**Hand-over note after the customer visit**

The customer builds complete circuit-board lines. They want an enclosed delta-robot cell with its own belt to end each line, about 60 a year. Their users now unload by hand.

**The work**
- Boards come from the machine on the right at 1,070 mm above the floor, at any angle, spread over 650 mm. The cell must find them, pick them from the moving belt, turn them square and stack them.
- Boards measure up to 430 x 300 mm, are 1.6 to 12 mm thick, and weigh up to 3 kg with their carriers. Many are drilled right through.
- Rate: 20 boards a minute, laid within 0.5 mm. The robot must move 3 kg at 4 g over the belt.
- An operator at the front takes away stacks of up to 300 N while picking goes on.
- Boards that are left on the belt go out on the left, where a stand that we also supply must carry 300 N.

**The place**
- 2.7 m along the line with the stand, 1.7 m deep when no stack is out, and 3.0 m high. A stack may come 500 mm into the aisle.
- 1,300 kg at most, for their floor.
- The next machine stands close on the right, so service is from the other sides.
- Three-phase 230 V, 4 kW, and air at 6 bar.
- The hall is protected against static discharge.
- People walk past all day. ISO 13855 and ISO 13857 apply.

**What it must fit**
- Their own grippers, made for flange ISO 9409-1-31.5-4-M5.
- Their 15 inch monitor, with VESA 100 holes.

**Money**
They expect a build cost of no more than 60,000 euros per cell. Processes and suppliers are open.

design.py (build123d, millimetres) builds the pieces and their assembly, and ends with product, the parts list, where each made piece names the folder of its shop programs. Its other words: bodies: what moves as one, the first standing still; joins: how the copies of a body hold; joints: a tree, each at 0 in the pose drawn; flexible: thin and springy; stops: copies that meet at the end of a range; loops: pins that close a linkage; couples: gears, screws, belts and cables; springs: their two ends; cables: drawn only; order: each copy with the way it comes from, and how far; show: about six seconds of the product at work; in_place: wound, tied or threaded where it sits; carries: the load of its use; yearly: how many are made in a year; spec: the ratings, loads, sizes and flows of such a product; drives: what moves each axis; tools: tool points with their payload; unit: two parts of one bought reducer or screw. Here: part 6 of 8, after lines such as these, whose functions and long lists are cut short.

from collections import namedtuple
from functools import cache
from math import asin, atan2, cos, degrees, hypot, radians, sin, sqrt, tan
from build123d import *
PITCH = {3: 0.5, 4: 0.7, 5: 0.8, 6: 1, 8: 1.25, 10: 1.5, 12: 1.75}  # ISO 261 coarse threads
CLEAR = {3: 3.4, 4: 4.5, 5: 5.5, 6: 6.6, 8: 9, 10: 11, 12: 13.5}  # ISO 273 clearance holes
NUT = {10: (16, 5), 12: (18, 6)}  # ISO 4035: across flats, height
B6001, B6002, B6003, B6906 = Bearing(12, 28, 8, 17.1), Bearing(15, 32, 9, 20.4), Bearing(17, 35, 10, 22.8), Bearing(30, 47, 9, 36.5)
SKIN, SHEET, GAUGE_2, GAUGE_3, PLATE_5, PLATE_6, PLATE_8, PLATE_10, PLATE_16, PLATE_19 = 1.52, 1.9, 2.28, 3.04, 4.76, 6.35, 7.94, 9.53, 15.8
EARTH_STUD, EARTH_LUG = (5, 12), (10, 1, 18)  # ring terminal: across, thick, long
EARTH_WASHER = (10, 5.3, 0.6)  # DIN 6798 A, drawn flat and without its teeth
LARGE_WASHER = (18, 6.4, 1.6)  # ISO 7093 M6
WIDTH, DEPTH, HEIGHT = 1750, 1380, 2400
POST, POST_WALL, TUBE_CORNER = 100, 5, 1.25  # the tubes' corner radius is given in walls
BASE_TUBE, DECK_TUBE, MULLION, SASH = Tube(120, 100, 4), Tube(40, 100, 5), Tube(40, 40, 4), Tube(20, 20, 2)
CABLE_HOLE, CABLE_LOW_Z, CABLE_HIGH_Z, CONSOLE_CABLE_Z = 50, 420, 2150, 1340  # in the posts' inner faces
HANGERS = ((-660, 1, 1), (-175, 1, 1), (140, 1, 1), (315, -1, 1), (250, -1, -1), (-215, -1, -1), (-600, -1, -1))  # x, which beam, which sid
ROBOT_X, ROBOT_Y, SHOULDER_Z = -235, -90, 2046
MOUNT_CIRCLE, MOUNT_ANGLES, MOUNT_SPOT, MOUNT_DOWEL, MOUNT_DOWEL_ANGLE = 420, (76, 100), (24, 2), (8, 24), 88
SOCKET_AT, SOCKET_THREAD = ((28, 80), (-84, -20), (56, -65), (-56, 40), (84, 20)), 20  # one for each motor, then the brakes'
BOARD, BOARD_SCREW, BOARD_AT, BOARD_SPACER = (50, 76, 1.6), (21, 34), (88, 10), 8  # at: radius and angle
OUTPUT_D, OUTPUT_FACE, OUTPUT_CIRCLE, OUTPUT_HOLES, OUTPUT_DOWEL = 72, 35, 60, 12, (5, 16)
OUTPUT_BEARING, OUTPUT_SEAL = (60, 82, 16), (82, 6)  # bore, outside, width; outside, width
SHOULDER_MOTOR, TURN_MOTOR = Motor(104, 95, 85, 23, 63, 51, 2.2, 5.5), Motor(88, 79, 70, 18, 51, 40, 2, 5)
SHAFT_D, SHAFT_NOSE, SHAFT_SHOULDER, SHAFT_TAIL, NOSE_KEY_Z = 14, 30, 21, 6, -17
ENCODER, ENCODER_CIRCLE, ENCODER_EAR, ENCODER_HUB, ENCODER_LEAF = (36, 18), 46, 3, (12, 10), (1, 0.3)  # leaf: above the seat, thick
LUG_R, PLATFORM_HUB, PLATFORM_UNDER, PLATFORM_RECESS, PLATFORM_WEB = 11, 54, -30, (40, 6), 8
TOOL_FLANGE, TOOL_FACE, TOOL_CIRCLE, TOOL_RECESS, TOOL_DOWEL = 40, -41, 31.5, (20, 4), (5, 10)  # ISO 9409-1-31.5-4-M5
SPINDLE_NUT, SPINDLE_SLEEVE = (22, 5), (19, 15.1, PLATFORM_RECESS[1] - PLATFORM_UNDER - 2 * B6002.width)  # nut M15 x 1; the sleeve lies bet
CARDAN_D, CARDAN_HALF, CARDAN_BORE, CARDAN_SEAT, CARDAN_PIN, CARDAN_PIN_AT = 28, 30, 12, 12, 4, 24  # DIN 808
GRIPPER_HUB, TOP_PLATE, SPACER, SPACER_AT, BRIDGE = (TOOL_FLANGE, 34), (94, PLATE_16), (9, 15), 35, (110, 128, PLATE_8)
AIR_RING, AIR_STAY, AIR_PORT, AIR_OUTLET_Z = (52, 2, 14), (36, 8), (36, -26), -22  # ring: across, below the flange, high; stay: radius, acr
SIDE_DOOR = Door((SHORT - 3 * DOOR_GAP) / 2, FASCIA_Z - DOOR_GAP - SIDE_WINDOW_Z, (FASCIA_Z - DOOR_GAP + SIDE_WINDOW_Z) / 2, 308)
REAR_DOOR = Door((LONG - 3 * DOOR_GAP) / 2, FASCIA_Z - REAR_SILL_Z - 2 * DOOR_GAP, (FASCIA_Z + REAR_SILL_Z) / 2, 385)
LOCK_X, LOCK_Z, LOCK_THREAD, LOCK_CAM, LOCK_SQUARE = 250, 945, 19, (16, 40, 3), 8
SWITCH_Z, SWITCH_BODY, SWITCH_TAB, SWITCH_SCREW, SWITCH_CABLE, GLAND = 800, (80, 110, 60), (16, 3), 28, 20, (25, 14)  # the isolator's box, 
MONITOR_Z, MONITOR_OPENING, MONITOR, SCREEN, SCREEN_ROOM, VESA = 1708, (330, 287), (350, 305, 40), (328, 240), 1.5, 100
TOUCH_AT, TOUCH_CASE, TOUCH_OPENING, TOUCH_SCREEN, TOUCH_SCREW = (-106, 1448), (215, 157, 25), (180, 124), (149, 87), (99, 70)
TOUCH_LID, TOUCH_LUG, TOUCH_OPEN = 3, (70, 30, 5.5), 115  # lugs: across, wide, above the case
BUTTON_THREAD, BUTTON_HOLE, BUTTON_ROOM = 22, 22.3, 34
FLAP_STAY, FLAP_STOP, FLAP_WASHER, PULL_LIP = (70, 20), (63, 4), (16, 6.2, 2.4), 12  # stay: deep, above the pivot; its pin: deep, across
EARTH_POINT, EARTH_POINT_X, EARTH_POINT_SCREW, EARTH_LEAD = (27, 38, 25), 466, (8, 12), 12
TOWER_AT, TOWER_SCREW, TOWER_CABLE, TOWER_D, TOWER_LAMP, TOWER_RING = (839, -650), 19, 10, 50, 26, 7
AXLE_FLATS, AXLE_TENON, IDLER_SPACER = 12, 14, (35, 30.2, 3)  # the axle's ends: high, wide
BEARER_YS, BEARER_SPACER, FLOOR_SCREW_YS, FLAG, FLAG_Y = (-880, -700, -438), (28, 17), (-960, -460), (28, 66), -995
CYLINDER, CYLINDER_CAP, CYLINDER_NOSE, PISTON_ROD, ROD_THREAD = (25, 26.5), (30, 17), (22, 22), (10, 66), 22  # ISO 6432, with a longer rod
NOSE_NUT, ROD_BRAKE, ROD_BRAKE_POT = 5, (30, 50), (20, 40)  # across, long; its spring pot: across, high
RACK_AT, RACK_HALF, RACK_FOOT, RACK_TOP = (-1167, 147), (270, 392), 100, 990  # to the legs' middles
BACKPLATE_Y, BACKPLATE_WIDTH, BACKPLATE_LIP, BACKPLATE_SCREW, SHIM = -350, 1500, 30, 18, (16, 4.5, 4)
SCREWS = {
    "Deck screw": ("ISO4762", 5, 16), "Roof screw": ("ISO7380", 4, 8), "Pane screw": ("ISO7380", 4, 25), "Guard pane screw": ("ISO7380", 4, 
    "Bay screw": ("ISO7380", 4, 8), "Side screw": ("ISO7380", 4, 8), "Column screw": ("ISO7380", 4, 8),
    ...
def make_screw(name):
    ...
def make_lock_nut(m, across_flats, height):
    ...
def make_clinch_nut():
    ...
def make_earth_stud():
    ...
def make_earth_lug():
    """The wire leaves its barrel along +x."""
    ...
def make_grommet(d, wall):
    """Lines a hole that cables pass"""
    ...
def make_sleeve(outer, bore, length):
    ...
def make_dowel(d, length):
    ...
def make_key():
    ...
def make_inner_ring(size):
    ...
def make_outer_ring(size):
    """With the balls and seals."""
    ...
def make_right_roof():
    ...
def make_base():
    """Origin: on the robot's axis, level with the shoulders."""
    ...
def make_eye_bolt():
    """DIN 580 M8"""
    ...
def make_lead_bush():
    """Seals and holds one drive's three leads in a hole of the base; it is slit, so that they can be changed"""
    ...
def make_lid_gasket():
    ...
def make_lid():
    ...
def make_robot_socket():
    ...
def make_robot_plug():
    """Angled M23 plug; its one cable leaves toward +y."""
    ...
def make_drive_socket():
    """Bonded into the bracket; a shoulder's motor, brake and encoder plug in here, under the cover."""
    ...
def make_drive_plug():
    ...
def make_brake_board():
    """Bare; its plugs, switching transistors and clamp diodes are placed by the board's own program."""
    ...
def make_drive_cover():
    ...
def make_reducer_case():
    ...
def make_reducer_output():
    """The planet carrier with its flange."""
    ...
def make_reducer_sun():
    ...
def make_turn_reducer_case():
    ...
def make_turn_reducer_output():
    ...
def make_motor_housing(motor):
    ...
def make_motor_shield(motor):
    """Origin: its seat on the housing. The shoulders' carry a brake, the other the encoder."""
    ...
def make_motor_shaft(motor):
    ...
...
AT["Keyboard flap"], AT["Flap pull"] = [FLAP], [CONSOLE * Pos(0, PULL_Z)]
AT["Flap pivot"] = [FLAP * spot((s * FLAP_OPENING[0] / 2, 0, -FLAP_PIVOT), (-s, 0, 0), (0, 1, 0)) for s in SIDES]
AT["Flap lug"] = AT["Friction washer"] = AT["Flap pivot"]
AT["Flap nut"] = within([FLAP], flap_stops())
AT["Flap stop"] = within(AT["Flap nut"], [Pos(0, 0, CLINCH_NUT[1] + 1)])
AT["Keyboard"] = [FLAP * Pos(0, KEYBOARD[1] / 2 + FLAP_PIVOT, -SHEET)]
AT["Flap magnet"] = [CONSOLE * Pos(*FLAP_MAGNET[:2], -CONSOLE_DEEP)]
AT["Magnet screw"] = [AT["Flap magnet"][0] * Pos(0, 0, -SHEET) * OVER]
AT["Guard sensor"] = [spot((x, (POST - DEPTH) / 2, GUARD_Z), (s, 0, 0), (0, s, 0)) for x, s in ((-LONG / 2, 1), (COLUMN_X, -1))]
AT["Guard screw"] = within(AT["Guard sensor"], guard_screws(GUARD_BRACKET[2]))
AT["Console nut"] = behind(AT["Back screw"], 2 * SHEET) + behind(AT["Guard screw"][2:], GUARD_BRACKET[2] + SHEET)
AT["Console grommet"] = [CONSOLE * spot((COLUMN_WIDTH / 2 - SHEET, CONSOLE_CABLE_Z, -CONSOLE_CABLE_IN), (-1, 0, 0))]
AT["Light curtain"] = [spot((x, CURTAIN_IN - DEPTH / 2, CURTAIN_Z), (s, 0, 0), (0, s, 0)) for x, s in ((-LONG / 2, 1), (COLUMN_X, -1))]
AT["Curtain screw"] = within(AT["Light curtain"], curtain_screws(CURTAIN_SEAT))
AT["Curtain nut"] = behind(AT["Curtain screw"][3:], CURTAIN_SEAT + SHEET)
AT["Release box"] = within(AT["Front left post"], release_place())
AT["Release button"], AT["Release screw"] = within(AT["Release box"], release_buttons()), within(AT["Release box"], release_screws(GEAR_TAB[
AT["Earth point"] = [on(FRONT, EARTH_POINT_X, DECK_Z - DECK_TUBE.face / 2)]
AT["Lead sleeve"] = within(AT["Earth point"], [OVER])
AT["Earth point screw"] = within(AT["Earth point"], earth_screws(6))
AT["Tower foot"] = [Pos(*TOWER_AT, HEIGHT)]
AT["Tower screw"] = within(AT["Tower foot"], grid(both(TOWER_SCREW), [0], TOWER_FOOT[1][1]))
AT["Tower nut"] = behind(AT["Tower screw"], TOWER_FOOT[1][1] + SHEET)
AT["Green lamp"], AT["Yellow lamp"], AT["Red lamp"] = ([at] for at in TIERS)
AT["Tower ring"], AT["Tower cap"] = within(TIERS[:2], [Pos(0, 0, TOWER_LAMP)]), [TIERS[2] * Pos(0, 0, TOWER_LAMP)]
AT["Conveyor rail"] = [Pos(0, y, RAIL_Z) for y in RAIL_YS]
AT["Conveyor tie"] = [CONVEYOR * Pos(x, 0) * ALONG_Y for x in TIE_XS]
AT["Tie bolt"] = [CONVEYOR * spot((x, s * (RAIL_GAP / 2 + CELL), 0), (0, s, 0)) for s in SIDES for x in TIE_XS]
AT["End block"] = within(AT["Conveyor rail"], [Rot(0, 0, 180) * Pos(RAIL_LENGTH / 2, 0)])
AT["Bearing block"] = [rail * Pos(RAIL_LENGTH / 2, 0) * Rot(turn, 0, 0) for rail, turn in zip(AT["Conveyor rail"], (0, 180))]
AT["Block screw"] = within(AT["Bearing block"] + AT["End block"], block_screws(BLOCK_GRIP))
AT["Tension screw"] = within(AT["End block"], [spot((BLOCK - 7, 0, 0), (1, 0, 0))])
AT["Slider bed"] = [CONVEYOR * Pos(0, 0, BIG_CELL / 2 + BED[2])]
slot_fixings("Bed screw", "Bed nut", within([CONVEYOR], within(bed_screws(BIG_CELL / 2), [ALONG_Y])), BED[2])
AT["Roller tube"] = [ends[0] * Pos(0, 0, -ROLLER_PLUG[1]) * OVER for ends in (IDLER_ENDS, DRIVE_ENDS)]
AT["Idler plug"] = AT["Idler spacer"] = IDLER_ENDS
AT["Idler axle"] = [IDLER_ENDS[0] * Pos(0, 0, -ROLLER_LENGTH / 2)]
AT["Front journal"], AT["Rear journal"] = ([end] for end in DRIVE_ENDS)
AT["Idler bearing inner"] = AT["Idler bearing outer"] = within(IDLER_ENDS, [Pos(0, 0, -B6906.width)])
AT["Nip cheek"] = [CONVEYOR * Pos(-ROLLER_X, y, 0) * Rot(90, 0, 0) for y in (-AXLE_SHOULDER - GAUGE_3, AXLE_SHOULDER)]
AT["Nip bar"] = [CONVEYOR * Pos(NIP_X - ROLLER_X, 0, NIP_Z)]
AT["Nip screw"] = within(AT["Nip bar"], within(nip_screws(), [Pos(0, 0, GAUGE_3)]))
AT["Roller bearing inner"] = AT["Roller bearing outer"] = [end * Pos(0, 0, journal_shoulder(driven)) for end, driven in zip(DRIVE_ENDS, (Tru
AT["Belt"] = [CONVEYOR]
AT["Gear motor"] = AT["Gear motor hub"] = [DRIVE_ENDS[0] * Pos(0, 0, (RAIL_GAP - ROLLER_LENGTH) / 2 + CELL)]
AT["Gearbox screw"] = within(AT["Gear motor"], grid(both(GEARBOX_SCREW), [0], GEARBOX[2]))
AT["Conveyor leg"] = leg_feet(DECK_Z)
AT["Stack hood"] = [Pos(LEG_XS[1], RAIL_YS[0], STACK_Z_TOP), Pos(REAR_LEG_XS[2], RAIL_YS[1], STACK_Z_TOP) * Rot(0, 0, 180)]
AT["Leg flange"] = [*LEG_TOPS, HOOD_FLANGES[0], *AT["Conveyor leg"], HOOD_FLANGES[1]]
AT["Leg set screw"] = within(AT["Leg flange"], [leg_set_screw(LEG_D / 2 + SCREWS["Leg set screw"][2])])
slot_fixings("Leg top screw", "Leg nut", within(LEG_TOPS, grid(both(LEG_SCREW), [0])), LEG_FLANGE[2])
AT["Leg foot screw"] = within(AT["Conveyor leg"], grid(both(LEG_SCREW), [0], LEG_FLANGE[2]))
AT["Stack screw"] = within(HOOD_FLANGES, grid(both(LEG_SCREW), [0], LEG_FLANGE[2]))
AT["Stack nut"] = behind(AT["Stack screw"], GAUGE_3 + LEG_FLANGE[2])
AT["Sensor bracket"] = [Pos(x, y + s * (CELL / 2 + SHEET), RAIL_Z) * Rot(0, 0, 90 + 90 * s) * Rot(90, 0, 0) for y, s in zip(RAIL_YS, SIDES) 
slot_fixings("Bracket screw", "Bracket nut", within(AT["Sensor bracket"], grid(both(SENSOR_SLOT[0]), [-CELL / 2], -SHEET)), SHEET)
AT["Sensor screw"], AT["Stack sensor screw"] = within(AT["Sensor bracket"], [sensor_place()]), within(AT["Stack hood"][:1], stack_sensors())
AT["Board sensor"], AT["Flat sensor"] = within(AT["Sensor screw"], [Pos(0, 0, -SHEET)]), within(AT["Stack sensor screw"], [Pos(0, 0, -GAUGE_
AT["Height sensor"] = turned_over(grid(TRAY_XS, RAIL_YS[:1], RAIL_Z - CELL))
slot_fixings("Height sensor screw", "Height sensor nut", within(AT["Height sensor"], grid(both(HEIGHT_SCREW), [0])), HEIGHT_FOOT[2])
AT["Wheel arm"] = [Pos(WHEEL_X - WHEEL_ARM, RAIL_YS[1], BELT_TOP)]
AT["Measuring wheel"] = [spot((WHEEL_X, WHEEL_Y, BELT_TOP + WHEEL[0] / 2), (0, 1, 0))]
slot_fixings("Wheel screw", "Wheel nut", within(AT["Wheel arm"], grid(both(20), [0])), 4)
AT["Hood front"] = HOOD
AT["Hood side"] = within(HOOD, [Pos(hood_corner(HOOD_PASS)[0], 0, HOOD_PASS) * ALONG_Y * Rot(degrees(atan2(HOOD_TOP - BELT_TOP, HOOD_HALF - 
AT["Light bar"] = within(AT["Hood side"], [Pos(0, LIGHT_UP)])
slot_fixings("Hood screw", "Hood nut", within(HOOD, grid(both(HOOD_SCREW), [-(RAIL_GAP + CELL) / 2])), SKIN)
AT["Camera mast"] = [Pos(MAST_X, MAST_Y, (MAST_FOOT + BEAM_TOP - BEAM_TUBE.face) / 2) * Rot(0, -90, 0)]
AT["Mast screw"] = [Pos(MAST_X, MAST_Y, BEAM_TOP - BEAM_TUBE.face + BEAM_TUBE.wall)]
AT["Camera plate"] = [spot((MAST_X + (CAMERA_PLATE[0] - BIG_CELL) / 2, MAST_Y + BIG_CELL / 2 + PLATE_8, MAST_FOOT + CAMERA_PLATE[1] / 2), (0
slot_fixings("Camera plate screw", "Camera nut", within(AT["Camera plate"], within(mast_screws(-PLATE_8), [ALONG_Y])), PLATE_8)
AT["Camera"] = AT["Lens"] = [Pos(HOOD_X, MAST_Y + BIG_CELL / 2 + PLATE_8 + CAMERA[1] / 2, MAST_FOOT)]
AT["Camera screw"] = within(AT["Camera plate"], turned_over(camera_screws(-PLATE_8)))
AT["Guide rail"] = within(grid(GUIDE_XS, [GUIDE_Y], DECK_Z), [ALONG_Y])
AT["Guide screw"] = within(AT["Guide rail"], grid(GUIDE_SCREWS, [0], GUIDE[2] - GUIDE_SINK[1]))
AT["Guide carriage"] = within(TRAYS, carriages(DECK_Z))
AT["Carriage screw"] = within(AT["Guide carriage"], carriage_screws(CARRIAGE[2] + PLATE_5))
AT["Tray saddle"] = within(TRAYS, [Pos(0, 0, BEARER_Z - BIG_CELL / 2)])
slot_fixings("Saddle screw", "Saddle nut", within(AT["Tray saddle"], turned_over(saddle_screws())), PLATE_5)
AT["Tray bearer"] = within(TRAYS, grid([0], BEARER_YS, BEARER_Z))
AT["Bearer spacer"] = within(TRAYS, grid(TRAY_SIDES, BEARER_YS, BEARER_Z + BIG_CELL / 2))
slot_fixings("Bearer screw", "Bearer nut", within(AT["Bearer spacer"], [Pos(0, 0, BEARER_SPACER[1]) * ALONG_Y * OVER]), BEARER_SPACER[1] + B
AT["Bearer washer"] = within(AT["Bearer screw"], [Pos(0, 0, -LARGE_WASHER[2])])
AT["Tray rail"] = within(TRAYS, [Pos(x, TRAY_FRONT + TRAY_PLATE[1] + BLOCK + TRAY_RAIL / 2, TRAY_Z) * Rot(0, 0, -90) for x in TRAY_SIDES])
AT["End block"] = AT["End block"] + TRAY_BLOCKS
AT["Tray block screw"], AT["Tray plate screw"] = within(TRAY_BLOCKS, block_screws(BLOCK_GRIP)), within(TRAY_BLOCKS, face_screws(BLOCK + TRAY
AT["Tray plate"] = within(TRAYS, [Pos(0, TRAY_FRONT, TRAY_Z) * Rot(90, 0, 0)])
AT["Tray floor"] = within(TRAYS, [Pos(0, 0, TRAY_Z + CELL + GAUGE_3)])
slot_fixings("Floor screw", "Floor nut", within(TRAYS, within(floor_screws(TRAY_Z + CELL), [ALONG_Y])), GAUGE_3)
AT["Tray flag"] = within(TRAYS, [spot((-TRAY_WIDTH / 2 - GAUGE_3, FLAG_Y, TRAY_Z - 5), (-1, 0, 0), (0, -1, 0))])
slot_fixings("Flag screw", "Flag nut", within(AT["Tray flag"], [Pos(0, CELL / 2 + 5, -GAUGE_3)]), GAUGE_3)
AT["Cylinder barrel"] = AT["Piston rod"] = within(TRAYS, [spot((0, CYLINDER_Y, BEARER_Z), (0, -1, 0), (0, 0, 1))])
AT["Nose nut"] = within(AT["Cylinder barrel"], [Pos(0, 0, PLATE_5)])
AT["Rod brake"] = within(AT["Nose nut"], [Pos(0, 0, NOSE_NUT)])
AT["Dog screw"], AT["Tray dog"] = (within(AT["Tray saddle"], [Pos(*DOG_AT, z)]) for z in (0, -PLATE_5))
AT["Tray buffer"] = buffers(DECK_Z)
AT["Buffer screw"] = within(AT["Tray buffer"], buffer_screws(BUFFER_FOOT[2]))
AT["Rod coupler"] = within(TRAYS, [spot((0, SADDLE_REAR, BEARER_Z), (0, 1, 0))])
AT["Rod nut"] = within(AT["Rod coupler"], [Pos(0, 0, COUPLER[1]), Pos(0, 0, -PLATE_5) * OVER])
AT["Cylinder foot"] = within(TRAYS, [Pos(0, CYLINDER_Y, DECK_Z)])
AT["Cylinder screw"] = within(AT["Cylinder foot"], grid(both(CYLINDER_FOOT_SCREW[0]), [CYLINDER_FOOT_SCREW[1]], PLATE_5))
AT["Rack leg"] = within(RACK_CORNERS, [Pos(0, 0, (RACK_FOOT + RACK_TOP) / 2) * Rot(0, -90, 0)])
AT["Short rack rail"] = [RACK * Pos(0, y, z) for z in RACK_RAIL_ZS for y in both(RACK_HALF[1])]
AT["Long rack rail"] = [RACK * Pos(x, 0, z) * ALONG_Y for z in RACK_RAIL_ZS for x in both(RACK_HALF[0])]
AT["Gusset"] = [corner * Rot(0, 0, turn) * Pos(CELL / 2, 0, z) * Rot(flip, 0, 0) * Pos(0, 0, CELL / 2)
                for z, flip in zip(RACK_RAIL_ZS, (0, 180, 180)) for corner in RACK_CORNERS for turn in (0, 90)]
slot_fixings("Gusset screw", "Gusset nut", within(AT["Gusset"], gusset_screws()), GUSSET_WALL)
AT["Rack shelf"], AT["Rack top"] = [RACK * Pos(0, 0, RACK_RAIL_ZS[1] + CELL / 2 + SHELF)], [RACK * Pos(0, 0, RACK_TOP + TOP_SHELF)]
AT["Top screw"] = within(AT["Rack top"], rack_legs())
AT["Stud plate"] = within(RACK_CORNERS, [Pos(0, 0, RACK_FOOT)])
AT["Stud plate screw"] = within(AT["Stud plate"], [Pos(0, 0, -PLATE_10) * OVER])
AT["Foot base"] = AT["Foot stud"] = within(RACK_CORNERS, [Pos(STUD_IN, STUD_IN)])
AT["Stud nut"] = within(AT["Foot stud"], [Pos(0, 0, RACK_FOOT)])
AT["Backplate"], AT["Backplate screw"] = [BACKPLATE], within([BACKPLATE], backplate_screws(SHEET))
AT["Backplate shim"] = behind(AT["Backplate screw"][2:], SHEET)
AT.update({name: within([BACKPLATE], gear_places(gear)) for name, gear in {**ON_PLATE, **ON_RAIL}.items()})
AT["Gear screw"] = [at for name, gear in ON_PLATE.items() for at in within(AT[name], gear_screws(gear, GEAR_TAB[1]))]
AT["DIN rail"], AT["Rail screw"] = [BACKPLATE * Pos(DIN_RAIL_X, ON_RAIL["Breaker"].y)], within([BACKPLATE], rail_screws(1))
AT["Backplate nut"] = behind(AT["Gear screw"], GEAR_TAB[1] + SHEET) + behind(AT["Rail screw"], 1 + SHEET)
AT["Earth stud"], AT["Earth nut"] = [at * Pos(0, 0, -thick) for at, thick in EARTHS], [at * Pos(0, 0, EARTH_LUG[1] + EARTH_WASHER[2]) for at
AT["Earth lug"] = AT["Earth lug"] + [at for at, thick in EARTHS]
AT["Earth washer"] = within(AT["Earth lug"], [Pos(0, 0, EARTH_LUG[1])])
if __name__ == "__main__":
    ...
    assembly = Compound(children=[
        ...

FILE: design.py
        AT["Right roof"][0] * make_right_roof(),  # Right roof-1
        *[at * make_screw("Roof screw") for at in AT["Roof screw"]],  # Roof screw
        AT["Base"][0] * make_base(),  # Base-1
        *[at * make_screw("Mount bolt") for at in AT["Mount bolt"]],  # Mount bolt
        *[at * make_dowel(*MOUNT_DOWEL) for at in AT["Mount dowel"]],  # Mount dowel
        *[at * make_eye_bolt() for at in AT["Eye bolt"]],  # Eye bolt
        *[at * make_lead_bush() for at in AT["Lead bush"]],  # Lead bush
        *[at * make_drive_socket() for at in AT["Drive socket"]],  # Drive socket
        *[at * make_drive_plug() for at in AT["Drive plug"]],  # Drive plug
        *[at * make_earth_lug() for at in AT["Earth lug"]],  # Earth lug
        AT["Earth screw"][0] * make_screw("Earth screw"),  # Earth screw-1
        AT["Lid gasket"][0] * make_lid_gasket(),  # Lid gasket-1
        AT["Lid"][0] * make_lid(),  # Lid-1
        *[at * make_screw("Lid screw") for at in AT["Lid screw"]],  # Lid screw
        *[at * make_robot_socket() for at in AT["Power socket"]],  # Power socket
        AT["Signal socket"][0] * make_robot_socket(),  # Signal socket-1
        *[at * make_robot_plug() for at in AT["Power plug"]],  # Power plug
        AT["Signal plug"][0] * make_robot_plug(),  # Signal plug-1
        *[at * make_lock_nut(SOCKET_THREAD, 24, 3) for at in AT["Socket nut"]],  # Socket nut
        AT["Brake board"][0] * make_brake_board(),  # Brake board-1
        *[at * make_sleeve(6, 3.2, BOARD_SPACER) for at in AT["Board spacer"]],  # Board spacer
        *[at * make_screw("Board screw") for at in AT["Board screw"]],  # Board screw
        *[at * make_reducer_case() for at in AT["Reducer case"]],  # Reducer case
        *[at * make_reducer_sun() for at in AT["Reducer sun"]],  # Reducer sun
        *[at * make_drive_cover() for at in AT["Drive cover"]],  # Drive cover
        *[at * make_screw("Cover screw") for at in AT["Cover screw"]],  # Cover screw
        *[at * make_reducer_output() for at in AT["Reducer output"]],  # Reducer output
        *[at * make_sleeve(OUTPUT_SEAL[0], OUTPUT_D, OUTPUT_SEAL[1]) for at in AT["Output seal"]],  # Output seal
        *[at * make_sleeve(OUTPUT_BEARING[1], OUTPUT_BEARING[0], OUTPUT_BEARING[2]) for at in AT["Output bearing"]],  # Output bearing
        *[at * make_screw("Reducer screw") for at in AT["Reducer screw"]],  # Reducer screw
        AT["Turn reducer case"][0] * make_turn_reducer_case(),  # Turn reducer case-1
        AT["Turn reducer output"][0] * make_turn_reducer_output(),  # Turn reducer output-1
        AT["Turn reducer sun"][0] * make_reducer_sun(),  # Turn reducer sun-1
        *[at * make_screw("Turn reducer screw") for at in AT["Turn reducer screw"]],  # Turn reducer screw
        *[at * make_motor_housing(SHOULDER_MOTOR) for at in AT["Shoulder motor housing"]],  # Shoulder motor housing
        *[at * make_motor_shaft(SHOULDER_MOTOR) for at in AT["Shoulder motor shaft"]],  # Shoulder motor shaft
        *[at * make_motor_shield(SHOULDER_MOTOR) for at in AT["Shoulder motor shield"]],  # Shoulder motor shield
        *[at * make_stator(SHOULDER_MOTOR) for at in AT["Shoulder stator"]],  # Shoulder stator
        *[at * make_winding(SHOULDER_MOTOR) for at in AT["Shoulder winding"]],  # Shoulder winding
        *[at * make_rotor(SHOULDER_MOTOR) for at in AT["Shoulder rotor"]],  # Shoulder rotor
        AT["Turn motor housing"][0] * make_motor_housing(TURN_MOTOR),  # Turn motor housing-1
        AT["Turn motor shaft"][0] * make_motor_shaft(TURN_MOTOR),  # Turn motor shaft-1
        AT["Turn motor shield"][0] * make_motor_shield(TURN_MOTOR),  # Turn motor shield-1
        AT["Turn stator"][0] * make_stator(TURN_MOTOR),  # Turn stator-1
        *[at * make_winding(TURN_MOTOR) for at in AT["Turn winding"]],  # Turn winding
        AT["Turn rotor"][0] * make_rotor(TURN_MOTOR),  # Turn rotor-1
        *[at * make_inner_ring(B6003) for at in AT["Motor bearing inner"]],  # Motor bearing inner
        *[at * make_outer_ring(B6003) for at in AT["Motor bearing outer"]],  # Motor bearing outer
        *[at * make_preload_spring() for at in AT["Preload spring"]],  # Preload spring
        *[at * make_shaft_seal() for at in AT["Shaft seal"]],  # Shaft seal
        *[at * make_key() for at in AT["Nose key"]],  # Nose key
        *[at * make_key() for at in AT["Brake key"]],  # Brake key
        *[at * make_screw("Tie screw") for at in AT["Tie screw"]],  # Tie screw
        *[at * make_brake_body() for at in AT["Brake body"]],  # Brake body
        *[at * make_brake_armature() for at in AT["Brake armature"]],  # Brake armature
        *[at * make_brake_disc() for at in AT["Brake disc"]],  # Brake disc
        *[at * make_encoder_plate() for at in AT["Encoder plate"]],  # Encoder plate
        *[at * make_screw("Brake screw") for at in AT["Brake screw"]],  # Brake screw
        *[at * make_encoder() for at in AT["Encoder"]],  # Encoder
        *[at * make_sleeve(ENCODER_HUB[0], SHAFT_TAIL, ENCODER_HUB[1]) for at in AT["Encoder hub"]],  # Encoder hub
        *[at * make_screw("Encoder screw") for at in AT["Encoder screw"]],  # Encoder screw
        *[at * make_upper_arm() for at in AT["Upper arm"]],  # Upper arm
        *[at * make_dowel(*OUTPUT_DOWEL) for at in AT["Arm dowel"]],  # Arm dowel
        *[at * make_screw("Arm screw") for at in AT["Arm screw"]],  # Arm screw
        *[at * make_rod_end() for at in AT["Rod end"]],  # Rod end
        *[at * make_ball_cup() for at in AT["Ball cup"]],  # Ball cup
        *[at * make_ball_stud() for at in AT["Ball stud"]],  # Ball stud
        *[at * make_forearm_tube() for at in AT["Forearm tube"]],  # Forearm tube
        *[at * make_spring_pin() for at in AT["Spring pin"]],  # Spring pin
        *[at * make_rod_spring() for at in AT["Rod spring"]],  # Rod spring
        AT["Platform"][0] * make_platform(),  # Platform-1
        AT["Spindle"][0] * make_spindle(),  # Spindle-1
        *[at * make_inner_ring(B6002) for at in AT["Spindle bearing inner"]],  # Spindle bearing inner
        *[at * make_outer_ring(B6002) for at in AT["Spindle bearing outer"]],  # Spindle bearing outer
        AT["Spindle nut"][0] * make_lock_nut(B6002.bore, *SPINDLE_NUT),  # Spindle nut-1
        AT["Spindle sleeve"][0] * make_sleeve(*SPINDLE_SLEEVE),  # Spindle sleeve-1
        *[at * make_cardan_cross() for at in AT["Cardan cross"]],  # Cardan cross
        *[at * make_cardan_yoke() for at in AT["Cardan yoke"]],  # Cardan yoke
        *[at * make_dowel(CARDAN_PIN, CARDAN_D) for at in AT["Cardan pin"]],  # Cardan pin
        AT["Spline shaft"][0] * make_spline_shaft(),  # Spline shaft-1
        AT["Spline nut"][0] * make_spline_nut(),  # Spline nut-1
        AT["Nut housing"][0] * make_nut_housing(),  # Nut housing-1
        AT["Spline screw"][0] * make_screw("Spline screw"),  # Spline screw-1
        AT["Shaft tube"][0] * make_shaft_tube(),  # Shaft tube-1
        AT["Shaft foot"][0] * make_shaft_foot(),  # Shaft foot-1
        AT["Air rotor"][0] * make_air_rotor(),  # Air rotor-1
        AT["Air ring"][0] * make_air_ring(),  # Air ring-1
        AT["Tool dowel"][0] * make_dowel(*TOOL_DOWEL),  # Tool dowel-1
        AT["Air stay"][0] * make_sleeve(AIR_STAY[1], 4.3, AIR_RING[1] - TOOL_FACE - LUG_R),  # Air stay-1
        AT["Stay screw"][0] * make_screw("Stay screw"),  # Stay screw-1
        AT["Gripper plate"][0] * make_gripper_plate(),  # Gripper plate-1
        *[at * make_screw("Tool screw") for at in AT["Tool screw"]],  # Tool screw
        *[at * make_screw("Spacer screw") for at in AT["Spacer screw"]],  # Spacer screw
        AT["Gripper bridge"][0] * make_gripper_bridge(),  # Gripper bridge-1
        *[at * make_sleeve(SPACER[0], 5.3, SPACER[1]) for at in AT["Gripper spacer"]],  # Gripper spacer
        *[at * make_screw("Bridge screw") for at in AT["Bridge screw"]],  # Bridge screw
        *[at * make_manifold() for at in AT["Manifold"]],  # Manifold
        *[at * make_ejector() for at in AT["Ejector"]],  # Ejector
        *[at * make_screw("Ejector screw") for at in AT["Ejector screw"]],  # Ejector screw
        *[at * make_air_elbow() for at in AT["Air elbow"]],  # Air elbow
        *[at * make_vacuum_switch() for at in AT["Vacuum switch"]],  # Vacuum switch
        *[at * make_manifold_gasket() for at in AT["Manifold gasket"]],  # Manifold gasket
        *[at * make_screw("Face screw") for at in AT["Face screw"]],  # Face screw
        AT["Orifice plate"][0] * make_orifice_plate(),  # Orifice plate-1
        AT["Suction pad"][0] * make_suction_pad(),  # Suction pad-1
        *[at * make_door_rail(SIDE_DOOR) for at in AT["Side door rail"]],  # Side door rail
        *[at * make_hinge_stile(SIDE_DOOR) for at in AT["Side hinge stile"]],  # Side hinge stile
        *[at * make_handle_stile(SIDE_DOOR) for at in AT["Side handle stile"]],  # Side handle stile
        *[at * make_door_pane(SIDE_DOOR) for at in AT["Side door pane"]],  # Side door pane
        *[at * make_door_corner() for at in AT["Door corner"]],  # Door corner
        *[at * make_door_rail(REAR_DOOR) for at in AT["Rear door rail"]],  # Rear door rail
        *[at * make_hinge_stile(REAR_DOOR) for at in AT["Rear hinge stile"]],  # Rear hinge stile
        *[at * make_handle_stile(REAR_DOOR) for at in AT["Rear handle stile"]],  # Rear handle stile
        *[at * make_door_pane(REAR_DOOR) for at in AT["Rear door pane"]],  # Rear door pane
        *[at * make_hinge_leaf(-1) for at in AT["Post leaf"]],  # Post leaf
        *[at * make_hinge_leaf(1) for at in AT["Door leaf"]],  # Door leaf
        *[at * make_screw("Post hinge screw") for at in AT["Post hinge screw"]],  # Post hinge screw
        *[at * make_screw("Door hinge screw") for at in AT["Door hinge screw"]],  # Door hinge screw
        *[at * make_door_handle() for at in AT["Door handle"]],  # Door handle
        *[at * make_screw("Handle screw") for at in AT["Handle screw"]],  # Handle screw
        *[at * make_door_switch() for at in AT["Door switch"]],  # Door switch
        *[at * make_screw("Catch screw") for at in AT["Catch screw"]],  # Catch screw
        *[at * make_clinch_nut() for at in AT["Catch nut"]],  # Catch nut
        *[at * make_door_strike() for at in AT["Door strike"]],  # Door strike
        *[at * make_rear_panel() for at in AT["Rear panel"]],  # Rear panel
        *[at * make_panel_lock() for at in AT["Panel lock"]],  # Panel lock
        *[at * make_lock_nut(LOCK_THREAD, 22, 4) for at in AT["Lock nut"]],  # Lock nut
        *[at * make_lock_cam() for at in AT["Lock cam"]],  # Lock cam
        *[at * make_screw("Cam screw") for at in AT["Cam screw"]],  # Cam screw
        AT["Inlet panel"][0] * make_inlet_panel(),  # Inlet panel-1
        AT["Fan panel"][0] * make_fan_panel(),  # Fan panel-1
        *[at * make_screw("Bay screw") for at in AT["Bay screw"]],  # Bay screw
        *[at * make_cabinet_fan() for at in AT["Cabinet fan"]],  # Cabinet fan
        *[at * make_fan_filter() for at in AT["Fan filter"]],  # Fan filter
        *[at * make_screw("Fan screw") for at in AT["Fan screw"]],  # Fan screw
        AT["Main switch"][0] * make_main_switch(),  # Main switch-1
        AT["Mains gland"][0] * make_gland(*GLAND),  # Mains gland-1
        AT["Switch grommet"][0] * make_grommet(SWITCH_CABLE, POST_WALL),  # Switch grommet-1
        *[at * make_screw("Switch screw") for at in AT["Switch screw"]],  # Switch screw
        AT["Switch front"][0] * make_switch_front(),  # Switch front-1
        AT["Switch knob"][0] * make_switch_knob(),  # Switch knob-1
        AT["Air grommet"][0] * make_grommet(CABLE_HOLE, SKIN),  # Air grommet-1
        *[at * make_screw("Air gear screw") for at in AT["Air gear screw"]],  # Air gear screw
        *[at * make_clinch_nut() for at in AT["Air gear nut"]],  # Air gear nut
        AT["Console"][0] * make_console(),  # Console-1
        AT["Console back"][0] * make_console_back(),  # Console back-1
        *[at * make_screw("Back screw") for at in AT["Back screw"]],  # Back screw
        AT["Monitor"][0] * make_monitor(),  # Monitor-1
        AT["Monitor screen"][0] * make_screen(SCREEN),  # Monitor screen-1
        *[at * make_screw("Monitor screw") for at in AT["Monitor screw"]],  # Monitor screw
        AT["Touch panel"][0] * make_touch_panel(),  # Touch panel-1
        AT["Touch screen"][0] * make_screen(TOUCH_SCREEN),  # Touch screen-1
        AT["Touch lid"][0] * make_touch_lid(),  # Touch lid-1
        *[at * make_screw("Touch screw") for at in AT["Touch screw"]],  # Touch screw
        *[at * make_button_plate() for at in AT["Button plate"]],  # Button plate
        *[at * make_screw("Plate screw") for at in AT["Plate screw"]],  # Plate screw
        *[at * make_button(32, 32) for at in AT["Yellow button"]],  # Yellow button
        AT["Green button"][0] * make_button(32, 32),  # Green button-1
        AT["Red button"][0] * make_button(36, 36),  # Red button-1
        *[at * make_button(0, 26) for at in AT["Selector"]],  # Selector
        *[at * make_button(40, 39) for at in AT["Stop button"]],  # Stop button
        *[at * make_lock_nut(BUTTON_THREAD, 27, 5) for at in AT["Button nut"]],  # Button nut
        AT["Keyboard flap"][0] * make_keyboard_flap(),  # Keyboard flap-1
        AT["Flap pull"][0] * make_flap_pull(),  # Flap pull-1
        *[at * make_flap_pivot() for at in AT["Flap pivot"]],  # Flap pivot
        *[at * make_flap_lug() for at in AT["Flap lug"]],  # Flap lug
        *[at * make_sleeve(*FLAP_WASHER) for at in AT["Friction washer"]],  # Friction washer
        *[at * make_clinch_nut() for at in AT["Flap nut"]],  # Flap nut
        *[at * make_screw("Flap stop") for at in AT["Flap stop"]],  # Flap stop
        AT["Keyboard"][0] * make_keyboard(),  # Keyboard-1
        AT["Flap magnet"][0] * make_flap_magnet(),  # Flap magnet-1
        AT["Magnet screw"][0] * make_screw("Magnet screw"),  # Magnet screw-1
        *[at * make_guard_sensor() for at in AT["Guard sensor"]],  # Guard sensor
        *[at * make_screw("Guard screw") for at in AT["Guard screw"]],  # Guard screw
        *[at * make_clinch_nut() for at in AT["Console nut"]],  # Console nut
        AT["Console grommet"][0] * make_grommet(CABLE_HOLE, SHEET + POST_WALL),  # Console grommet-1
        *[at * make_light_curtain() for at in AT["Light curtain"]],  # Light curtain
        *[at * make_screw("Curtain screw") for at in AT["Curtain screw"]],  # Curtain screw
        AT["Curtain nut"][0] * make_clinch_nut(),  # Curtain nut-1
        AT["Release box"][0] * make_release_box(),  # Release box-1
        *[at * make_release_button() for at in AT["Release button"]],  # Release button
        *[at * make_screw("Release screw") for at in AT["Release screw"]],  # Release screw
        AT["Earth point"][0] * make_earth_point(),  # Earth point-1
        AT["Lead sleeve"][0] * make_sleeve(EARTH_LEAD + 0.4, 3.2, DECK_TUBE.depth),  # Lead sleeve-1
        *[at * make_screw("Earth point screw") for at in AT["Earth point screw"]],  # Earth point screw
        AT["Tower foot"][0] * make_tower_foot(),  # Tower foot-1
        *[at * make_screw("Tower screw") for at in AT["Tower screw"]],  # Tower screw
        *[at * make_clinch_nut() for at in AT["Tower nut"]],  # Tower nut
        AT["Green lamp"][0] * make_tower_tier(TOWER_LAMP),  # Green lamp-1
        AT["Yellow lamp"][0] * make_tower_tier(TOWER_LAMP),  # Yellow lamp-1
        AT["Red lamp"][0] * make_tower_tier(TOWER_LAMP),  # Red lamp-1

        *[at * make_tower_tier(TOWER_RING) for at in AT["Tower ring"]],  # Tower ring
        AT["Tower cap"][0] * make_tower_tier(TOWER_LAMP + 2),  # Tower cap-1
        *[at * make_conveyor_rail() for at in AT["Conveyor rail"]],  # Conveyor rail
        *[at * make_conveyor_tie() for at in AT["Conveyor tie"]],  # Conveyor tie
        *[at * make_screw("Tie bolt") for at in AT["Tie bolt"]],  # Tie bolt
        *[at * make_end_block() for at in AT["End block"]],  # End block
        *[at * make_bearing_block() for at in AT["Bearing block"]],  # Bearing block
        *[at * make_screw("Block screw") for at in AT["Block screw"]],  # Block screw
        *[at * make_screw("Tension screw") for at in AT["Tension screw"]],  # Tension screw
        AT["Slider bed"][0] * make_slider_bed(),  # Slider bed-1
        *[at * make_screw("Bed screw") for at in AT["Bed screw"]],  # Bed screw
        *[at * make_slot_nut() for at in AT["Bed nut"]],  # Bed nut
        *[at * make_roller_tube() for at in AT["Roller tube"]],  # Roller tube
        *[at * make_idler_plug() for at in AT["Idler plug"]],  # Idler plug
        *[at * make_sleeve(*IDLER_SPACER) for at in AT["Idler spacer"]],  # Idler spacer
        AT["Idler axle"][0] * make_idler_axle(),  # Idler axle-1
        *[at * make_nip_cheek() for at in AT["Nip cheek"]],  # Nip cheek
        AT["Nip bar"][0] * make_nip_bar(),  # Nip bar-1
        *[at * make_screw("Nip screw") for at in AT["Nip screw"]],  # Nip screw
        AT["Front journal"][0] * make_journal(True),  # Front journal-1
        AT["Rear journal"][0] * make_journal(False),  # Rear journal-1
        *[at * make_inner_ring(B6906) for at in AT["Idler bearing inner"]],  # Idler bearing inner
        *[at * make_outer_ring(B6906) for at in AT["Idler bearing outer"]],  # Idler bearing outer
        *[at * make_inner_ring(B6001) for at in AT["Roller bearing inner"]],  # Roller bearing inner
        *[at * make_outer_ring(B6001) for at in AT["Roller bearing outer"]],  # Roller bearing outer
        AT["Belt"][0] * make_belt(),  # Belt-1
        AT["Gear motor"][0] * make_gear_motor(),  # Gear motor-1
        AT["Gear motor hub"][0] * make_gear_motor_hub(),  # Gear motor hub-1
        *[at * make_screw("Gearbox screw") for at in AT["Gearbox screw"]],  # Gearbox screw
        *[at * make_conveyor_leg() for at in AT["Conveyor leg"]],  # Conveyor leg
        *[at * make_stack_hood() for at in AT["Stack hood"]],  # Stack hood
        *[at * make_leg_flange() for at in AT["Leg flange"]],  # Leg flange
        *[at * make_screw("Leg set screw") for at in AT["Leg set screw"]],  # Leg set screw
        *[at * make_screw("Leg top screw") for at in AT["Leg top screw"]],  # Leg top screw
        *[at * make_slot_nut() for at in AT["Leg nut"]],  # Leg nut
        *[at * make_screw("Leg foot screw") for at in AT["Leg foot screw"]],  # Leg foot screw
        *[at * make_screw("Stack screw") for at in AT["Stack screw"]],  # Stack screw
        *[at * make_lock_nut(6, 10, 5.2) for at in AT["Stack nut"]],  # Stack nut
        *[at * make_sensor_bracket() for at in AT["Sensor bracket"]],  # Sensor bracket
        *[at * make_screw("Bracket screw") for at in AT["Bracket screw"]],  # Bracket screw
        *[at * make_slot_nut() for at in AT["Bracket nut"]],  # Bracket nut
        *[at * make_screw("Sensor screw") for at in AT["Sensor screw"]],  # Sensor screw
        *[at * make_screw("Stack sensor screw") for at in AT["Stack sensor screw"]],  # Stack sensor screw
        *[at * make_flat_sensor() for at in AT["Flat sensor"]],  # Flat sensor
        *[at * make_board_sensor() for at in AT["Board sensor"]],  # Board sensor
        *[at * make_height_sensor() for at in AT["Height sensor"]],  # Height sensor
        *[at * make_screw("Height sensor screw") for at in AT["Height sensor screw"]],  # Height sensor screw
        *[at * make_slot_nut() for at in AT["Height sensor nut"]],  # Height sensor nut
        AT["Wheel arm"][0] * make_wheel_arm(),  # Wheel arm-1
        AT["Measuring wheel"][0] * make_measuring_wheel(),  # Measuring wheel-1
        *[at * make_screw("Wheel screw") for at in AT["Wheel screw"]],  # Wheel screw
        *[at * make_slot_nut() for at in AT["Wheel nut"]],  # Wheel nut
        *[at * make_hood_front() for at in AT["Hood front"]],  # Hood front
        *[at * make_hood_side() for at in AT["Hood side"]],  # Hood side
        *[at * make_light_bar() for at in AT["Light bar"]],  # Light bar
        *[at * make_screw("Hood screw") for at in AT["Hood screw"]],  # Hood screw
        *[at * make_slot_nut() for at in AT["Hood nut"]],  # Hood nut
        AT["Camera mast"][0] * make_camera_mast(),  # Camera mast-1
        AT["Mast screw"][0] * make_screw("Mast screw"),  # Mast screw-1
        AT["Camera plate"][0] * make_camera_plate(),  # Camera plate-1
        *[at * make_screw("Camera plate screw") for at in AT["Camera plate screw"]],  # Camera plate screw
        *[at * make_slot_nut() for at in AT["Camera nut"]],  # Camera nut
        AT["Camera"][0] * make_camera(),  # Camera-1
        AT["Lens"][0] * make_lens(),  # Lens-1
        *[at * make_screw("Camera screw") for at in AT["Camera screw"]],  # Camera screw
        *[at * make_guide_rail() for at in AT["Guide rail"]],  # Guide rail
        *[at * make_screw("Guide screw") for at in AT["Guide screw"]],  # Guide screw
        *[at * make_guide_carriage() for at in AT["Guide carriage"]],  # Guide carriage
        *[at * make_screw("Carriage screw") for at in AT["Carriage screw"]],  # Carriage screw
        *[at * make_tray_saddle() for at in AT["Tray saddle"]],  # Tray saddle
        *[at * make_screw("Saddle screw") for at in AT["Saddle screw"]],  # Saddle screw
        *[at * make_slot_nut() for at in AT["Saddle nut"]],  # Saddle nut
        *[at * make_tray_bearer() for at in AT["Tray bearer"]],  # Tray bearer
        *[at * make_sleeve(BEARER_SPACER[0], CLEAR[6], BEARER_SPACER[1]) for at in AT["Bearer spacer"]],  # Bearer spacer
        *[at * make_screw("Bearer screw") for at in AT["Bearer screw"]],  # Bearer screw
        *[at * make_sleeve(*LARGE_WASHER) for at in AT["Bearer washer"]],  # Bearer washer
        *[at * make_slot_nut() for at in AT["Bearer nut"]],  # Bearer nut
        *[at * make_tray_rail() for at in AT["Tray rail"]],  # Tray rail
        *[at * make_screw("Tray block screw") for at in AT["Tray block screw"]],  # Tray block screw
        *[at * make_screw("Tray plate screw") for at in AT["Tray plate screw"]],  # Tray plate screw
        *[at * make_tray_plate() for at in AT["Tray plate"]],  # Tray plate
        *[at * make_tray_floor() for at in AT["Tray floor"]],  # Tray floor
        *[at * make_screw("Floor screw") for at in AT["Floor screw"]],  # Floor screw
        *[at * make_slot_nut() for at in AT["Floor nut"]],  # Floor nut
        *[at * make_tray_flag() for at in AT["Tray flag"]],  # Tray flag
        *[at * make_screw("Flag screw") for at in AT["Flag screw"]],  # Flag screw
        *[at * make_slot_nut() for at in AT["Flag nut"]],  # Flag nut
        *[at * make_cylinder_barrel() for at in AT["Cylinder barrel"]],  # Cylinder barrel
        *[at * make_piston_rod() for at in AT["Piston rod"]],  # Piston rod
        *[at * make_lock_nut(CYLINDER_NOSE[0], 27, NOSE_NUT) for at in AT["Nose nut"]],  # Nose nut
        *[at * make_rod_brake() for at in AT["Rod brake"]],  # Rod brake
        *[at * make_tray_dog() for at in AT["Tray dog"]],  # Tray dog
        *[at * make_screw("Dog screw") for at in AT["Dog screw"]],  # Dog screw
        *[at * make_tray_buffer() for at in AT["Tray buffer"]],  # Tray buffer
        *[at * make_screw("Buffer screw") for at in AT["Buffer screw"]],  # Buffer screw
        *[at * make_lock_nut(10, *NUT[10]) for at in AT["Rod nut"]],  # Rod nut
        *[at * make_rod_coupler() for at in AT["Rod coupler"]],  # Rod coupler
        *[at * make_cylinder_foot() for at in AT["Cylinder foot"]],  # Cylinder foot
        *[at * make_screw("Cylinder screw") for at in AT["Cylinder screw"]],  # Cylinder screw
        *[at * make_rack_leg() for at in AT["Rack leg"]],  # Rack leg
        *[at * make_rack_rail(RACK_HALF[0]) for at in AT["Short rack rail"]],  # Short rack rail
        *[at * make_rack_rail(RACK_HALF[1]) for at in AT["Long rack rail"]],  # Long rack rail
        *[at * make_gusset() for at in AT["Gusset"]],  # Gusset
        *[at * make_screw("Gusset screw") for at in AT["Gusset screw"]],  # Gusset screw
        *[at * make_slot_nut() for at in AT["Gusset nut"]],  # Gusset nut
        AT["Rack shelf"][0] * make_rack_shelf(),  # Rack shelf-1
        AT["Rack top"][0] * make_rack_top(),  # Rack top-1
        *[at * make_screw("Top screw") for at in AT["Top screw"]],  # Top screw
        *[at * make_stud_plate() for at in AT["Stud plate"]],  # Stud plate
        *[at * make_screw("Stud plate screw") for at in AT["Stud plate screw"]],  # Stud plate screw
        *[at * make_foot_base() for at in AT["Foot base"]],  # Foot base
        *[at * make_foot_stud() for at in AT["Foot stud"]],  # Foot stud
        *[at * make_lock_nut(12, *NUT[12]) for at in AT["Stud nut"]],  # Stud nut
        AT["Backplate"][0] * make_backplate(),  # Backplate-1
        *[at * make_screw("Backplate screw") for at in AT["Backplate screw"]],  # Backplate screw
        *[at * make_sleeve(*SHIM) for at in AT["Backplate shim"]],  # Backplate shim
        *[at * make_plate_gear("Servo drive") for at in AT["Servo drive"]],  # Servo drive
        AT["Belt inverter"][0] * make_plate_gear("Belt inverter"),  # Belt inverter-1
        AT["Controller"][0] * make_plate_gear("Controller"),  # Controller-1
        AT["Vision computer"][0] * make_plate_gear("Vision computer"),  # Vision computer-1
        AT["Mains filter"][0] * make_plate_gear("Mains filter"),  # Mains filter-1
        AT["Motion monitor"][0] * make_plate_gear("Motion monitor"),  # Motion monitor-1
        AT["Valve terminal"][0] * make_plate_gear("Valve terminal"),  # Valve terminal-1
        AT["Air regulator"][0] * make_plate_gear("Air regulator"),  # Air regulator-1
        AT["Dump valve"][0] * make_plate_gear("Dump valve"),  # Dump valve-1
        AT["Breaker"][0] * make_rail_gear("Breaker"),  # Breaker-1
        *[at * make_rail_gear("Contactor") for at in AT["Contactor"]],  # Contactor
        AT["Safety relay"][0] * make_rail_gear("Safety relay"),  # Safety relay-1
        AT["Power supply"][0] * make_rail_gear("Power supply"),  # Power supply-1
        AT["Input module"][0] * make_rail_gear("Input module"),  # Input module-1
        AT["Terminal row"][0] * make_rail_gear("Terminal row"),  # Terminal row-1
        *[at * make_screw("Gear screw") for at in AT["Gear screw"]],  # Gear screw
        AT["DIN rail"][0] * make_din_rail(),  # DIN rail-1
        *[at * make_screw("Rail screw") for at in AT["Rail screw"]],  # Rail screw
        *[at * make_clinch_nut() for at in AT["Backplate nut"]],  # Backplate nut
        *[at * make_earth_stud() for at in AT["Earth stud"]],  # Earth stud
        *[at * make_lock_nut(EARTH_STUD[0], 8, 4.7) for at in AT["Earth nut"]],  # Earth nut
        *[at * make_sleeve(*EARTH_WASHER) for at in AT["Earth washer"]],  # Earth washer
    ])


# ================================================================ words for the product's description
WHITE, YELLOW, BLACK, PALE, GREY = "#f2f2f2 paint", "#b4b516 paint", "#1c1c1c paint", "#d2d2d2 paint", "#8e8e8e paint"
ANODISED, GREY_ANODISED, BLACK_ANODISED = "#e2e3e5 anodised", "#8e8e8e anodised", "#161616 anodised"
S235, DC01, ALLOY, SOFT_ALLOY, PROFILE_ALLOY = "mild steel S235", "steel DC01", "aluminium 6061-T6", "aluminium 5052-H32", "aluminium 6063-T6"
X, Y, Z = (1, 0, 0), (0, 1, 0), (0, 0, 1)


def made(material, finish, *names, **more):
    return {name: {"folder": name.lower().replace(" ", "_").replace("-", "_"), "material": material, "finish": finish, **more} for name in names}


def unit(title, parts):
    """A bought unit; each of its parts has a material, a finish, its grams, and maybe threads."""
    return {name: {"bought": title, "material": material, "finish": finish, "grams": grams, **({"threads": threads} if threads else {})}
            for name, (material, finish, grams, *threads) in parts.items()}


def standard(title, *names):
    return {name: {"bought": title} for name in names}


def point(place, at=(0, 0, 0)):
    return [round(v, 4) for v in (place * Pos(*at)).position]


def way(place, along=Z):
    return [round(v, 6) for v in (place * Pos(*along)).position - place.position]


def thread(d, place, depth, male=False, pitch=None):
    """A thread that runs down from a place."""
    return {"male": male, "d": d, "pitch": pitch or PITCH[d], "from": point(place), "to": point(place, (0, 0, -depth))}


def numbers(name, share=None):
    """The numbers of a piece's copies; share (k, n) takes the k-th of n equal lots, a list takes those."""
    count = len(AT[name])
    if isinstance(share, tuple):
        return range(share[0] * count // share[1] + 1, (share[0] + 1) * count // share[1] + 1)
    return share or range(1, count + 1)


def copies(*names, share=None):
    return [f"{name}-{n}" for name in names for n in numbers(name, share)]


def joined(kind, name, *hosts):
    """Joins each copy of a piece to its host; the copies are dealt out evenly, in order, over each host piece's copies."""
    return [[f"{name}-{k + 1}", f"{host}-{k * len(AT[host]) // len(AT[name]) + 1}", kind] for host in hosts for k in range(len(AT[name]))]


def put(names, direction, travel):
    return {"put": names, "from": list(direction), "travel": travel}


def seat(name, share=None, along=Z, travel=None, also=()):
    """Steps that bring copies in along one of their own axes; also: the other parts of a bought unit."""
    lots = {}
    for n in numbers(name, share):
        lots.setdefault((*way(AT[name][n - 1], along), n if also else 0), []).extend(f"{part}-{n}" for part in (name, *also))
    return [put(names, key[:3], travel or (SCREWS[name][2] + 5 if name in SCREWS else 60)) for key, names in lots.items()]


def one_by_one(name, share, travel=None):
    return [step for n in share for step in seat(name, [n], travel=travel)]


def led(steps, *moves):
    """The same steps, with the further moves that lead out of the cabinet."""
    return [{"put": step["put"], "path": [[step["travel"] * v for v in step["from"]], *map(list, moves)]} if "from" in step else step for step in steps]


def group(name, steps, direction=Z, travel=100, path=None):
    """Pieces that are put together aside and come in as one."""
    return [{"group": name, "steps": steps}, {"put": ["@" + name], "path": path} if path else put(["@" + name], direction, travel)]


def fitted(name, n, *more):
    """Steps that give a sheet its clinched nuts or studs on the bench; more: (name, numbers) of each lot."""
    return [first(f"{name}-{n}"), *[step for part, share in more for step in seat(part, share, travel=20)]]


def first(name):
    return {"put": [name]}


def hinge(name, on, moves, place, along=Z, **more):
    return {"name": name, "type": "hinge", "on": on, "moves": moves, "at": point(place), "axis": way(place, along), **more}


FL, FR, RR, RL = copies(*POSTS)
# MIG fillets on the tubes, stitch welds on the sheets; the frame is powder coated as one
FRAME_WELDS = {
    **{f"Foot plate-{n + 1}": [post] for n, post in enumerate((FL, FR, RR, RL))},
    **{name: [FL, FR] for name in ("Long base rail-1", "Front deck rail-1", "Long top rail-1", "Long fascia-1")},
    **{name: [RL, RR] for name in ("Long base rail-2", "Rear deck rail-1", "Rear sill-1", "Long top rail-2", "Long fascia-2")},
    **{f"{name}-{n}": posts for name in ("Short base rail", "Side deck rail", "Side sill", "Short top rail", "Short fascia") for n, posts in ((1, [FL, RL]), (2, [FR, RR]))},
    "Floor-1": copies("Long base rail", "Short base rail", "Floor bearer"),
    **{name: ["Front deck rail-1", "Rear deck rail-1"] for name in copies("Cross rail")},
    "Bay mullion-1": ["Long base rail-1", "Front deck rail-1"], "Bay mullion-2": ["Long base rail-2", "Rear deck rail-1"],
    "Rear mullion-1": ["Rear deck rail-1", "Rear sill-1"], "Column mullion-1": ["Front deck rail-1", "Column rail-1"], "Column rail-1": [FR],
    **{f"Foot strip-{n + 1}": [("Long base rail-1", "Long base rail-2", "Rear deck rail-1")[n // 2]] for n in range(6)},
    **{f"Head strip-{n + 1}": [("Front deck rail-1", "Rear deck rail-1")[n // 2]] for n in range(4)},
    **{strip: [rail] for strip, rail in zip(copies("Side strip"), copies("Short base rail", "Side sill"))},
    **{tab: [host] for tab, host in zip(copies("Panel tab"), ("Column rail-1", "Front deck rail-1", "Column mullion-1", "Column mullion-1", FR, FR, FL, "Bay mullion-1", "Bay mullion-1", FR, RL, FL))},
    **{tab: ["Side sill-1"] for tab in copies("Guard tab")}, "Door ledge-1": [FL, RL],
    "Console-1": [FR, "Column rail-1"],
    **{name: [FL, "Console-1"] for name in copies("Window rail")}, **{name: copies("Window rail") for name in copies("Window stile")},
    **{name: [FR, RR] for name in copies("Side window rail")}, **{name: copies("Side window rail") for name in copies("Side window stile")},
    **{name: copies("Short top rail") for name in copies("Front beam", "Rear beam")}, "Robot plate-1": copies("Front beam", "Rear beam"),
    "Front ceiling-1": ["Long fascia-1", "Short fascia-1"], "Rear ceiling-1": ["Long fascia-1", "Long fascia-2", "Short fascia-1"],
    **{name: ["Rear beam-1" if beam > 0 else "Front beam-1", "Front ceiling-1" if x < 0 and beam < 0 else "Rear ceiling-1"] for name, (x, beam, side) in zip(copies("Ceiling hanger"), HANGERS)},
    **{name: copies("Long top rail") for name in copies("Seam bearer", "Roof bearer")},
    **{name: ["Console-1"] for name in copies("Flap lug")},
}

ROD_NAMES = [f"rod {k}{side}" for k in (1, 2, 3) for side in "ab"]
ROTORS = ("rotor 1", "rotor 2", "rotor 3", "turn rotor")
WHO = [("Shoulder", (k, 3)) for k in range(3)] + [("Turn", (0, 1))]  # each motor's own pieces
BY_THE_DOORS = (0, 0, -400), (0, -ROBOT_Y, 0), (-WIDTH, 0, 0)  # from the robot's base down and out at the left
SWINGS, BALL_SWING = ("lean", "tilt", "lean"), 42  # each pair of elbows about the upright, and how far its rods go sideways
CENTRED = 45  # a shoulder runs through its range while the other two stand this far down


def connector(name, pins):
    return {**unit(f"circular connector M23, panel socket, {pins}", {f"{name} socket": ("brass C360", "nickel", 55, thread(SOCKET_THREAD, Pos(), 10, True, 1.5), thread(23, Pos(0, 0, 18), 12, True, 1))}),
            **unit(f"circular connector M23, angled cable plug, keyed, {pins}", {f"{name} plug": ("zinc", "nickel", 95, thread(23, Pos(0, 0, 18), 12, pitch=1))})}


def motor_steps(k):
    """Builds one motor on the bench and bolts it to its reducer."""
    who, own = WHO[k]
    out, share = way(MOTORS[k]), (k, 4)
    front, rear = (copies("Motor bearing inner", "Motor bearing outer", share=[2 * k + n]) for n in (1, 2))
    shaft = [first(*copies(f"{who} motor shaft", share=own)), put(copies(f"{who} rotor", share=own), out, 120), put(rear, out, 80), put(front, way(MOTORS[k], (0, 0, -1)), 50)]
    steps = [first(*copies(f"{who} motor housing", share=own)), put(copies(f"{who} stator", f"{who} winding", share=own), out, 60),
             *group(f"shaft {k + 1}", shaft, out, 100), *seat("Preload spring", share, travel=80), put(copies(f"{who} motor shield", share=own), out, 80),
             *seat("Shaft seal", share, travel=40), *seat("Nose key", share, travel=10)]
    if who == "Shoulder":
        steps += [*seat("Brake key", own, travel=10), *seat("Brake body", own, also=("Brake armature", "Brake disc"), travel=70), *seat("Encoder plate", own, travel=20), *seat("Brake screw", own)]
    steps += [*seat("Encoder", share, also=("Encoder hub",), travel=20), *seat("Encoder screw", share)]
    return [*group(f"motor {k + 1}", steps, out, 40), *seat("Tie screw", share)]


def rod_steps(k):
    """Bonds one rod in its length jig and clicks its two cups onto their balls."""
    share = (k, 6)
    steps = [first(f"Forearm tube-{k + 1}"), *seat("Rod end", share, travel=40), *seat("Ball cup", share, (0, 0, -1), 15), *seat("Spring pin", share, travel=45)]
    ways_out = ([(0, DEPTH, 0)], [(-WIDTH, 0, 0)], [(-400, 0, 0), (0, 300, 0), (-WIDTH, 0, 0)])
    return led(group(ROD_NAMES[k], steps, way(RODS[k], X), 18), (0, 0, -170), *ways_out[k // 2])


def stud_steps(share):
    """Ball studs are screwed in on the bench, with thread locker."""
    return seat("Ball stud", share, travel=20)


def arm_steps(k):
    """One arm takes its dowel with its flat side on the press table, then its ball studs, and goes onto its reducer."""
    steps = [first(f"Upper arm-{k + 1}"), *seat("Arm dowel", [k + 1], travel=20), *stud_steps([4 * k + 1, 4 * k + 3])]
    return group(f"upper arm {k + 1}", steps, way(ARMS[k], (0, 0, -1)), 12)


DOOR_KINDS = [(who, (k, 2)) for who in ("Side", "Rear") for k in (0, 1)]


def door_bars(k):
    """One door's two rails, hinge stile, handle stile and pane."""
    who, own = DOOR_KINDS[k]
    return copies(*[f"{who} {part}" for part in ("door rail", "hinge stile", "handle stile", "door pane")], share=own)


def door_steps(k):
    """Bonds one door together round its pane, and hangs it."""
    low, high, hinge_stile, handle_stile, pane = door_bars(k)
    corners, frame, share = copies("Door corner", share=(k, 4)), DOORS[k][1], (k, 4)
    up, left, right = way(frame, Y), way(frame, (-1, 0, 0)), way(frame, X)
    steps = [first(low), put(corners[:1], left, 35), put(corners[1:2], right, 35), put([hinge_stile, handle_stile], up, 35), put([pane], up, 1100),
             *group(f"head rail {k + 1}", [first(high), put(corners[2:3], right, 35), put(corners[3:], left, 35)], up, 35),
             *seat("Door handle", share), *seat("Handle screw", share), *seat("Door strike", [k + 1, k + 5], (0, 0, -1), 10),
             *seat("Post leaf", share, also=("Door leaf",), travel=15), *seat("Door hinge screw", share)]
    return [*group(DOOR_NAMES[k], steps, way(frame), 40), *seat("Post hinge screw", share)]


def panel_nut(name, d, pitch, high, material="brass C360", finish="nickel"):
    return unit(f"ring nut M{d} x {pitch}", {name: (material, finish, round(d * high / 12), thread(d, Pos(0, 0, high), high, pitch=pitch))})

OPERATORS = {"Yellow button": ("one-piece mushroom operator 22 mm, yellow, momentary, 24 V 2 A", "#e0de00 plastic"), "Green button": ("one-piece mushroom operator 22 mm, green, momentary, 24 V 2 A", "#00b432 plastic"),
             "Red button": ("one-piece mushroom stop operator 22 mm, head 36, latching, two break contacts, 24 V 2 A", "#c40808 plastic"),
             "Stop button": ("one-piece mushroom stop operator 22 mm, head 40, twist release, two break contacts, 24 V 2 A", "#d01818 plastic"),
             "Selector": ("one-piece two-way lever operator 22 mm, 24 V 2 A", "#e6e6e6 plastic")}
TOWER_PARTS = ("Tower foot", "Green lamp", "Yellow lamp", "Red lamp", "Tower ring", "Tower cap")
TOUCH_REACH = TOUCH_CASE[1] + TOUCH_LUG[2]
TOUCH_BACK = 180 + degrees(asin(TOUCH_CASE[2] / TOUCH_REACH)) - 0.1  # here its tip meets the column

FRONTWARD, DOWNWARD = (0, -1, 0), (0, 0, -1)
PAST_THE_LEG = (0, 0, 300), (0, 100, 0), (-WIDTH, 0, 0)  # from the first leg's foot out under the belt
OVER_THE_LEDGE = (60, 0, 0), (0, 0, 600), (-WIDTH, 0, 0)  # from the deck out through the left doors' opening
HOODED_LEGS = {2: (1, 7), 6: (2, 14)}  # leg: its hood and the hood's flange


def leg_steps(k):
    """A leg gets its top flange on the bench; the front middle one and the rear right one get a stack hood first."""
    more = []
    if k in HOODED_LEGS:
        n, flange = HOODED_LEGS[k]
        sensors = [*seat("Flat sensor", along=DOWNWARD), *seat("Stack sensor screw")] if n == 1 else []
        hood = [first(f"Stack hood-{n}"), *seat("Leg flange", [flange]), *seat("Stack screw", (n - 1, 2)), *seat("Stack nut", (n - 1, 2)), *sensors]
        more = [*group(f"stack hood {n}", hood, Z, 260), *seat("Leg set screw", [flange])]
    return group(f"leg {k}", [first(f"Conveyor leg-{k}"), *more, *seat("Leg flange", [k], DOWNWARD), *seat("Leg set screw", [k])], Z, 60)
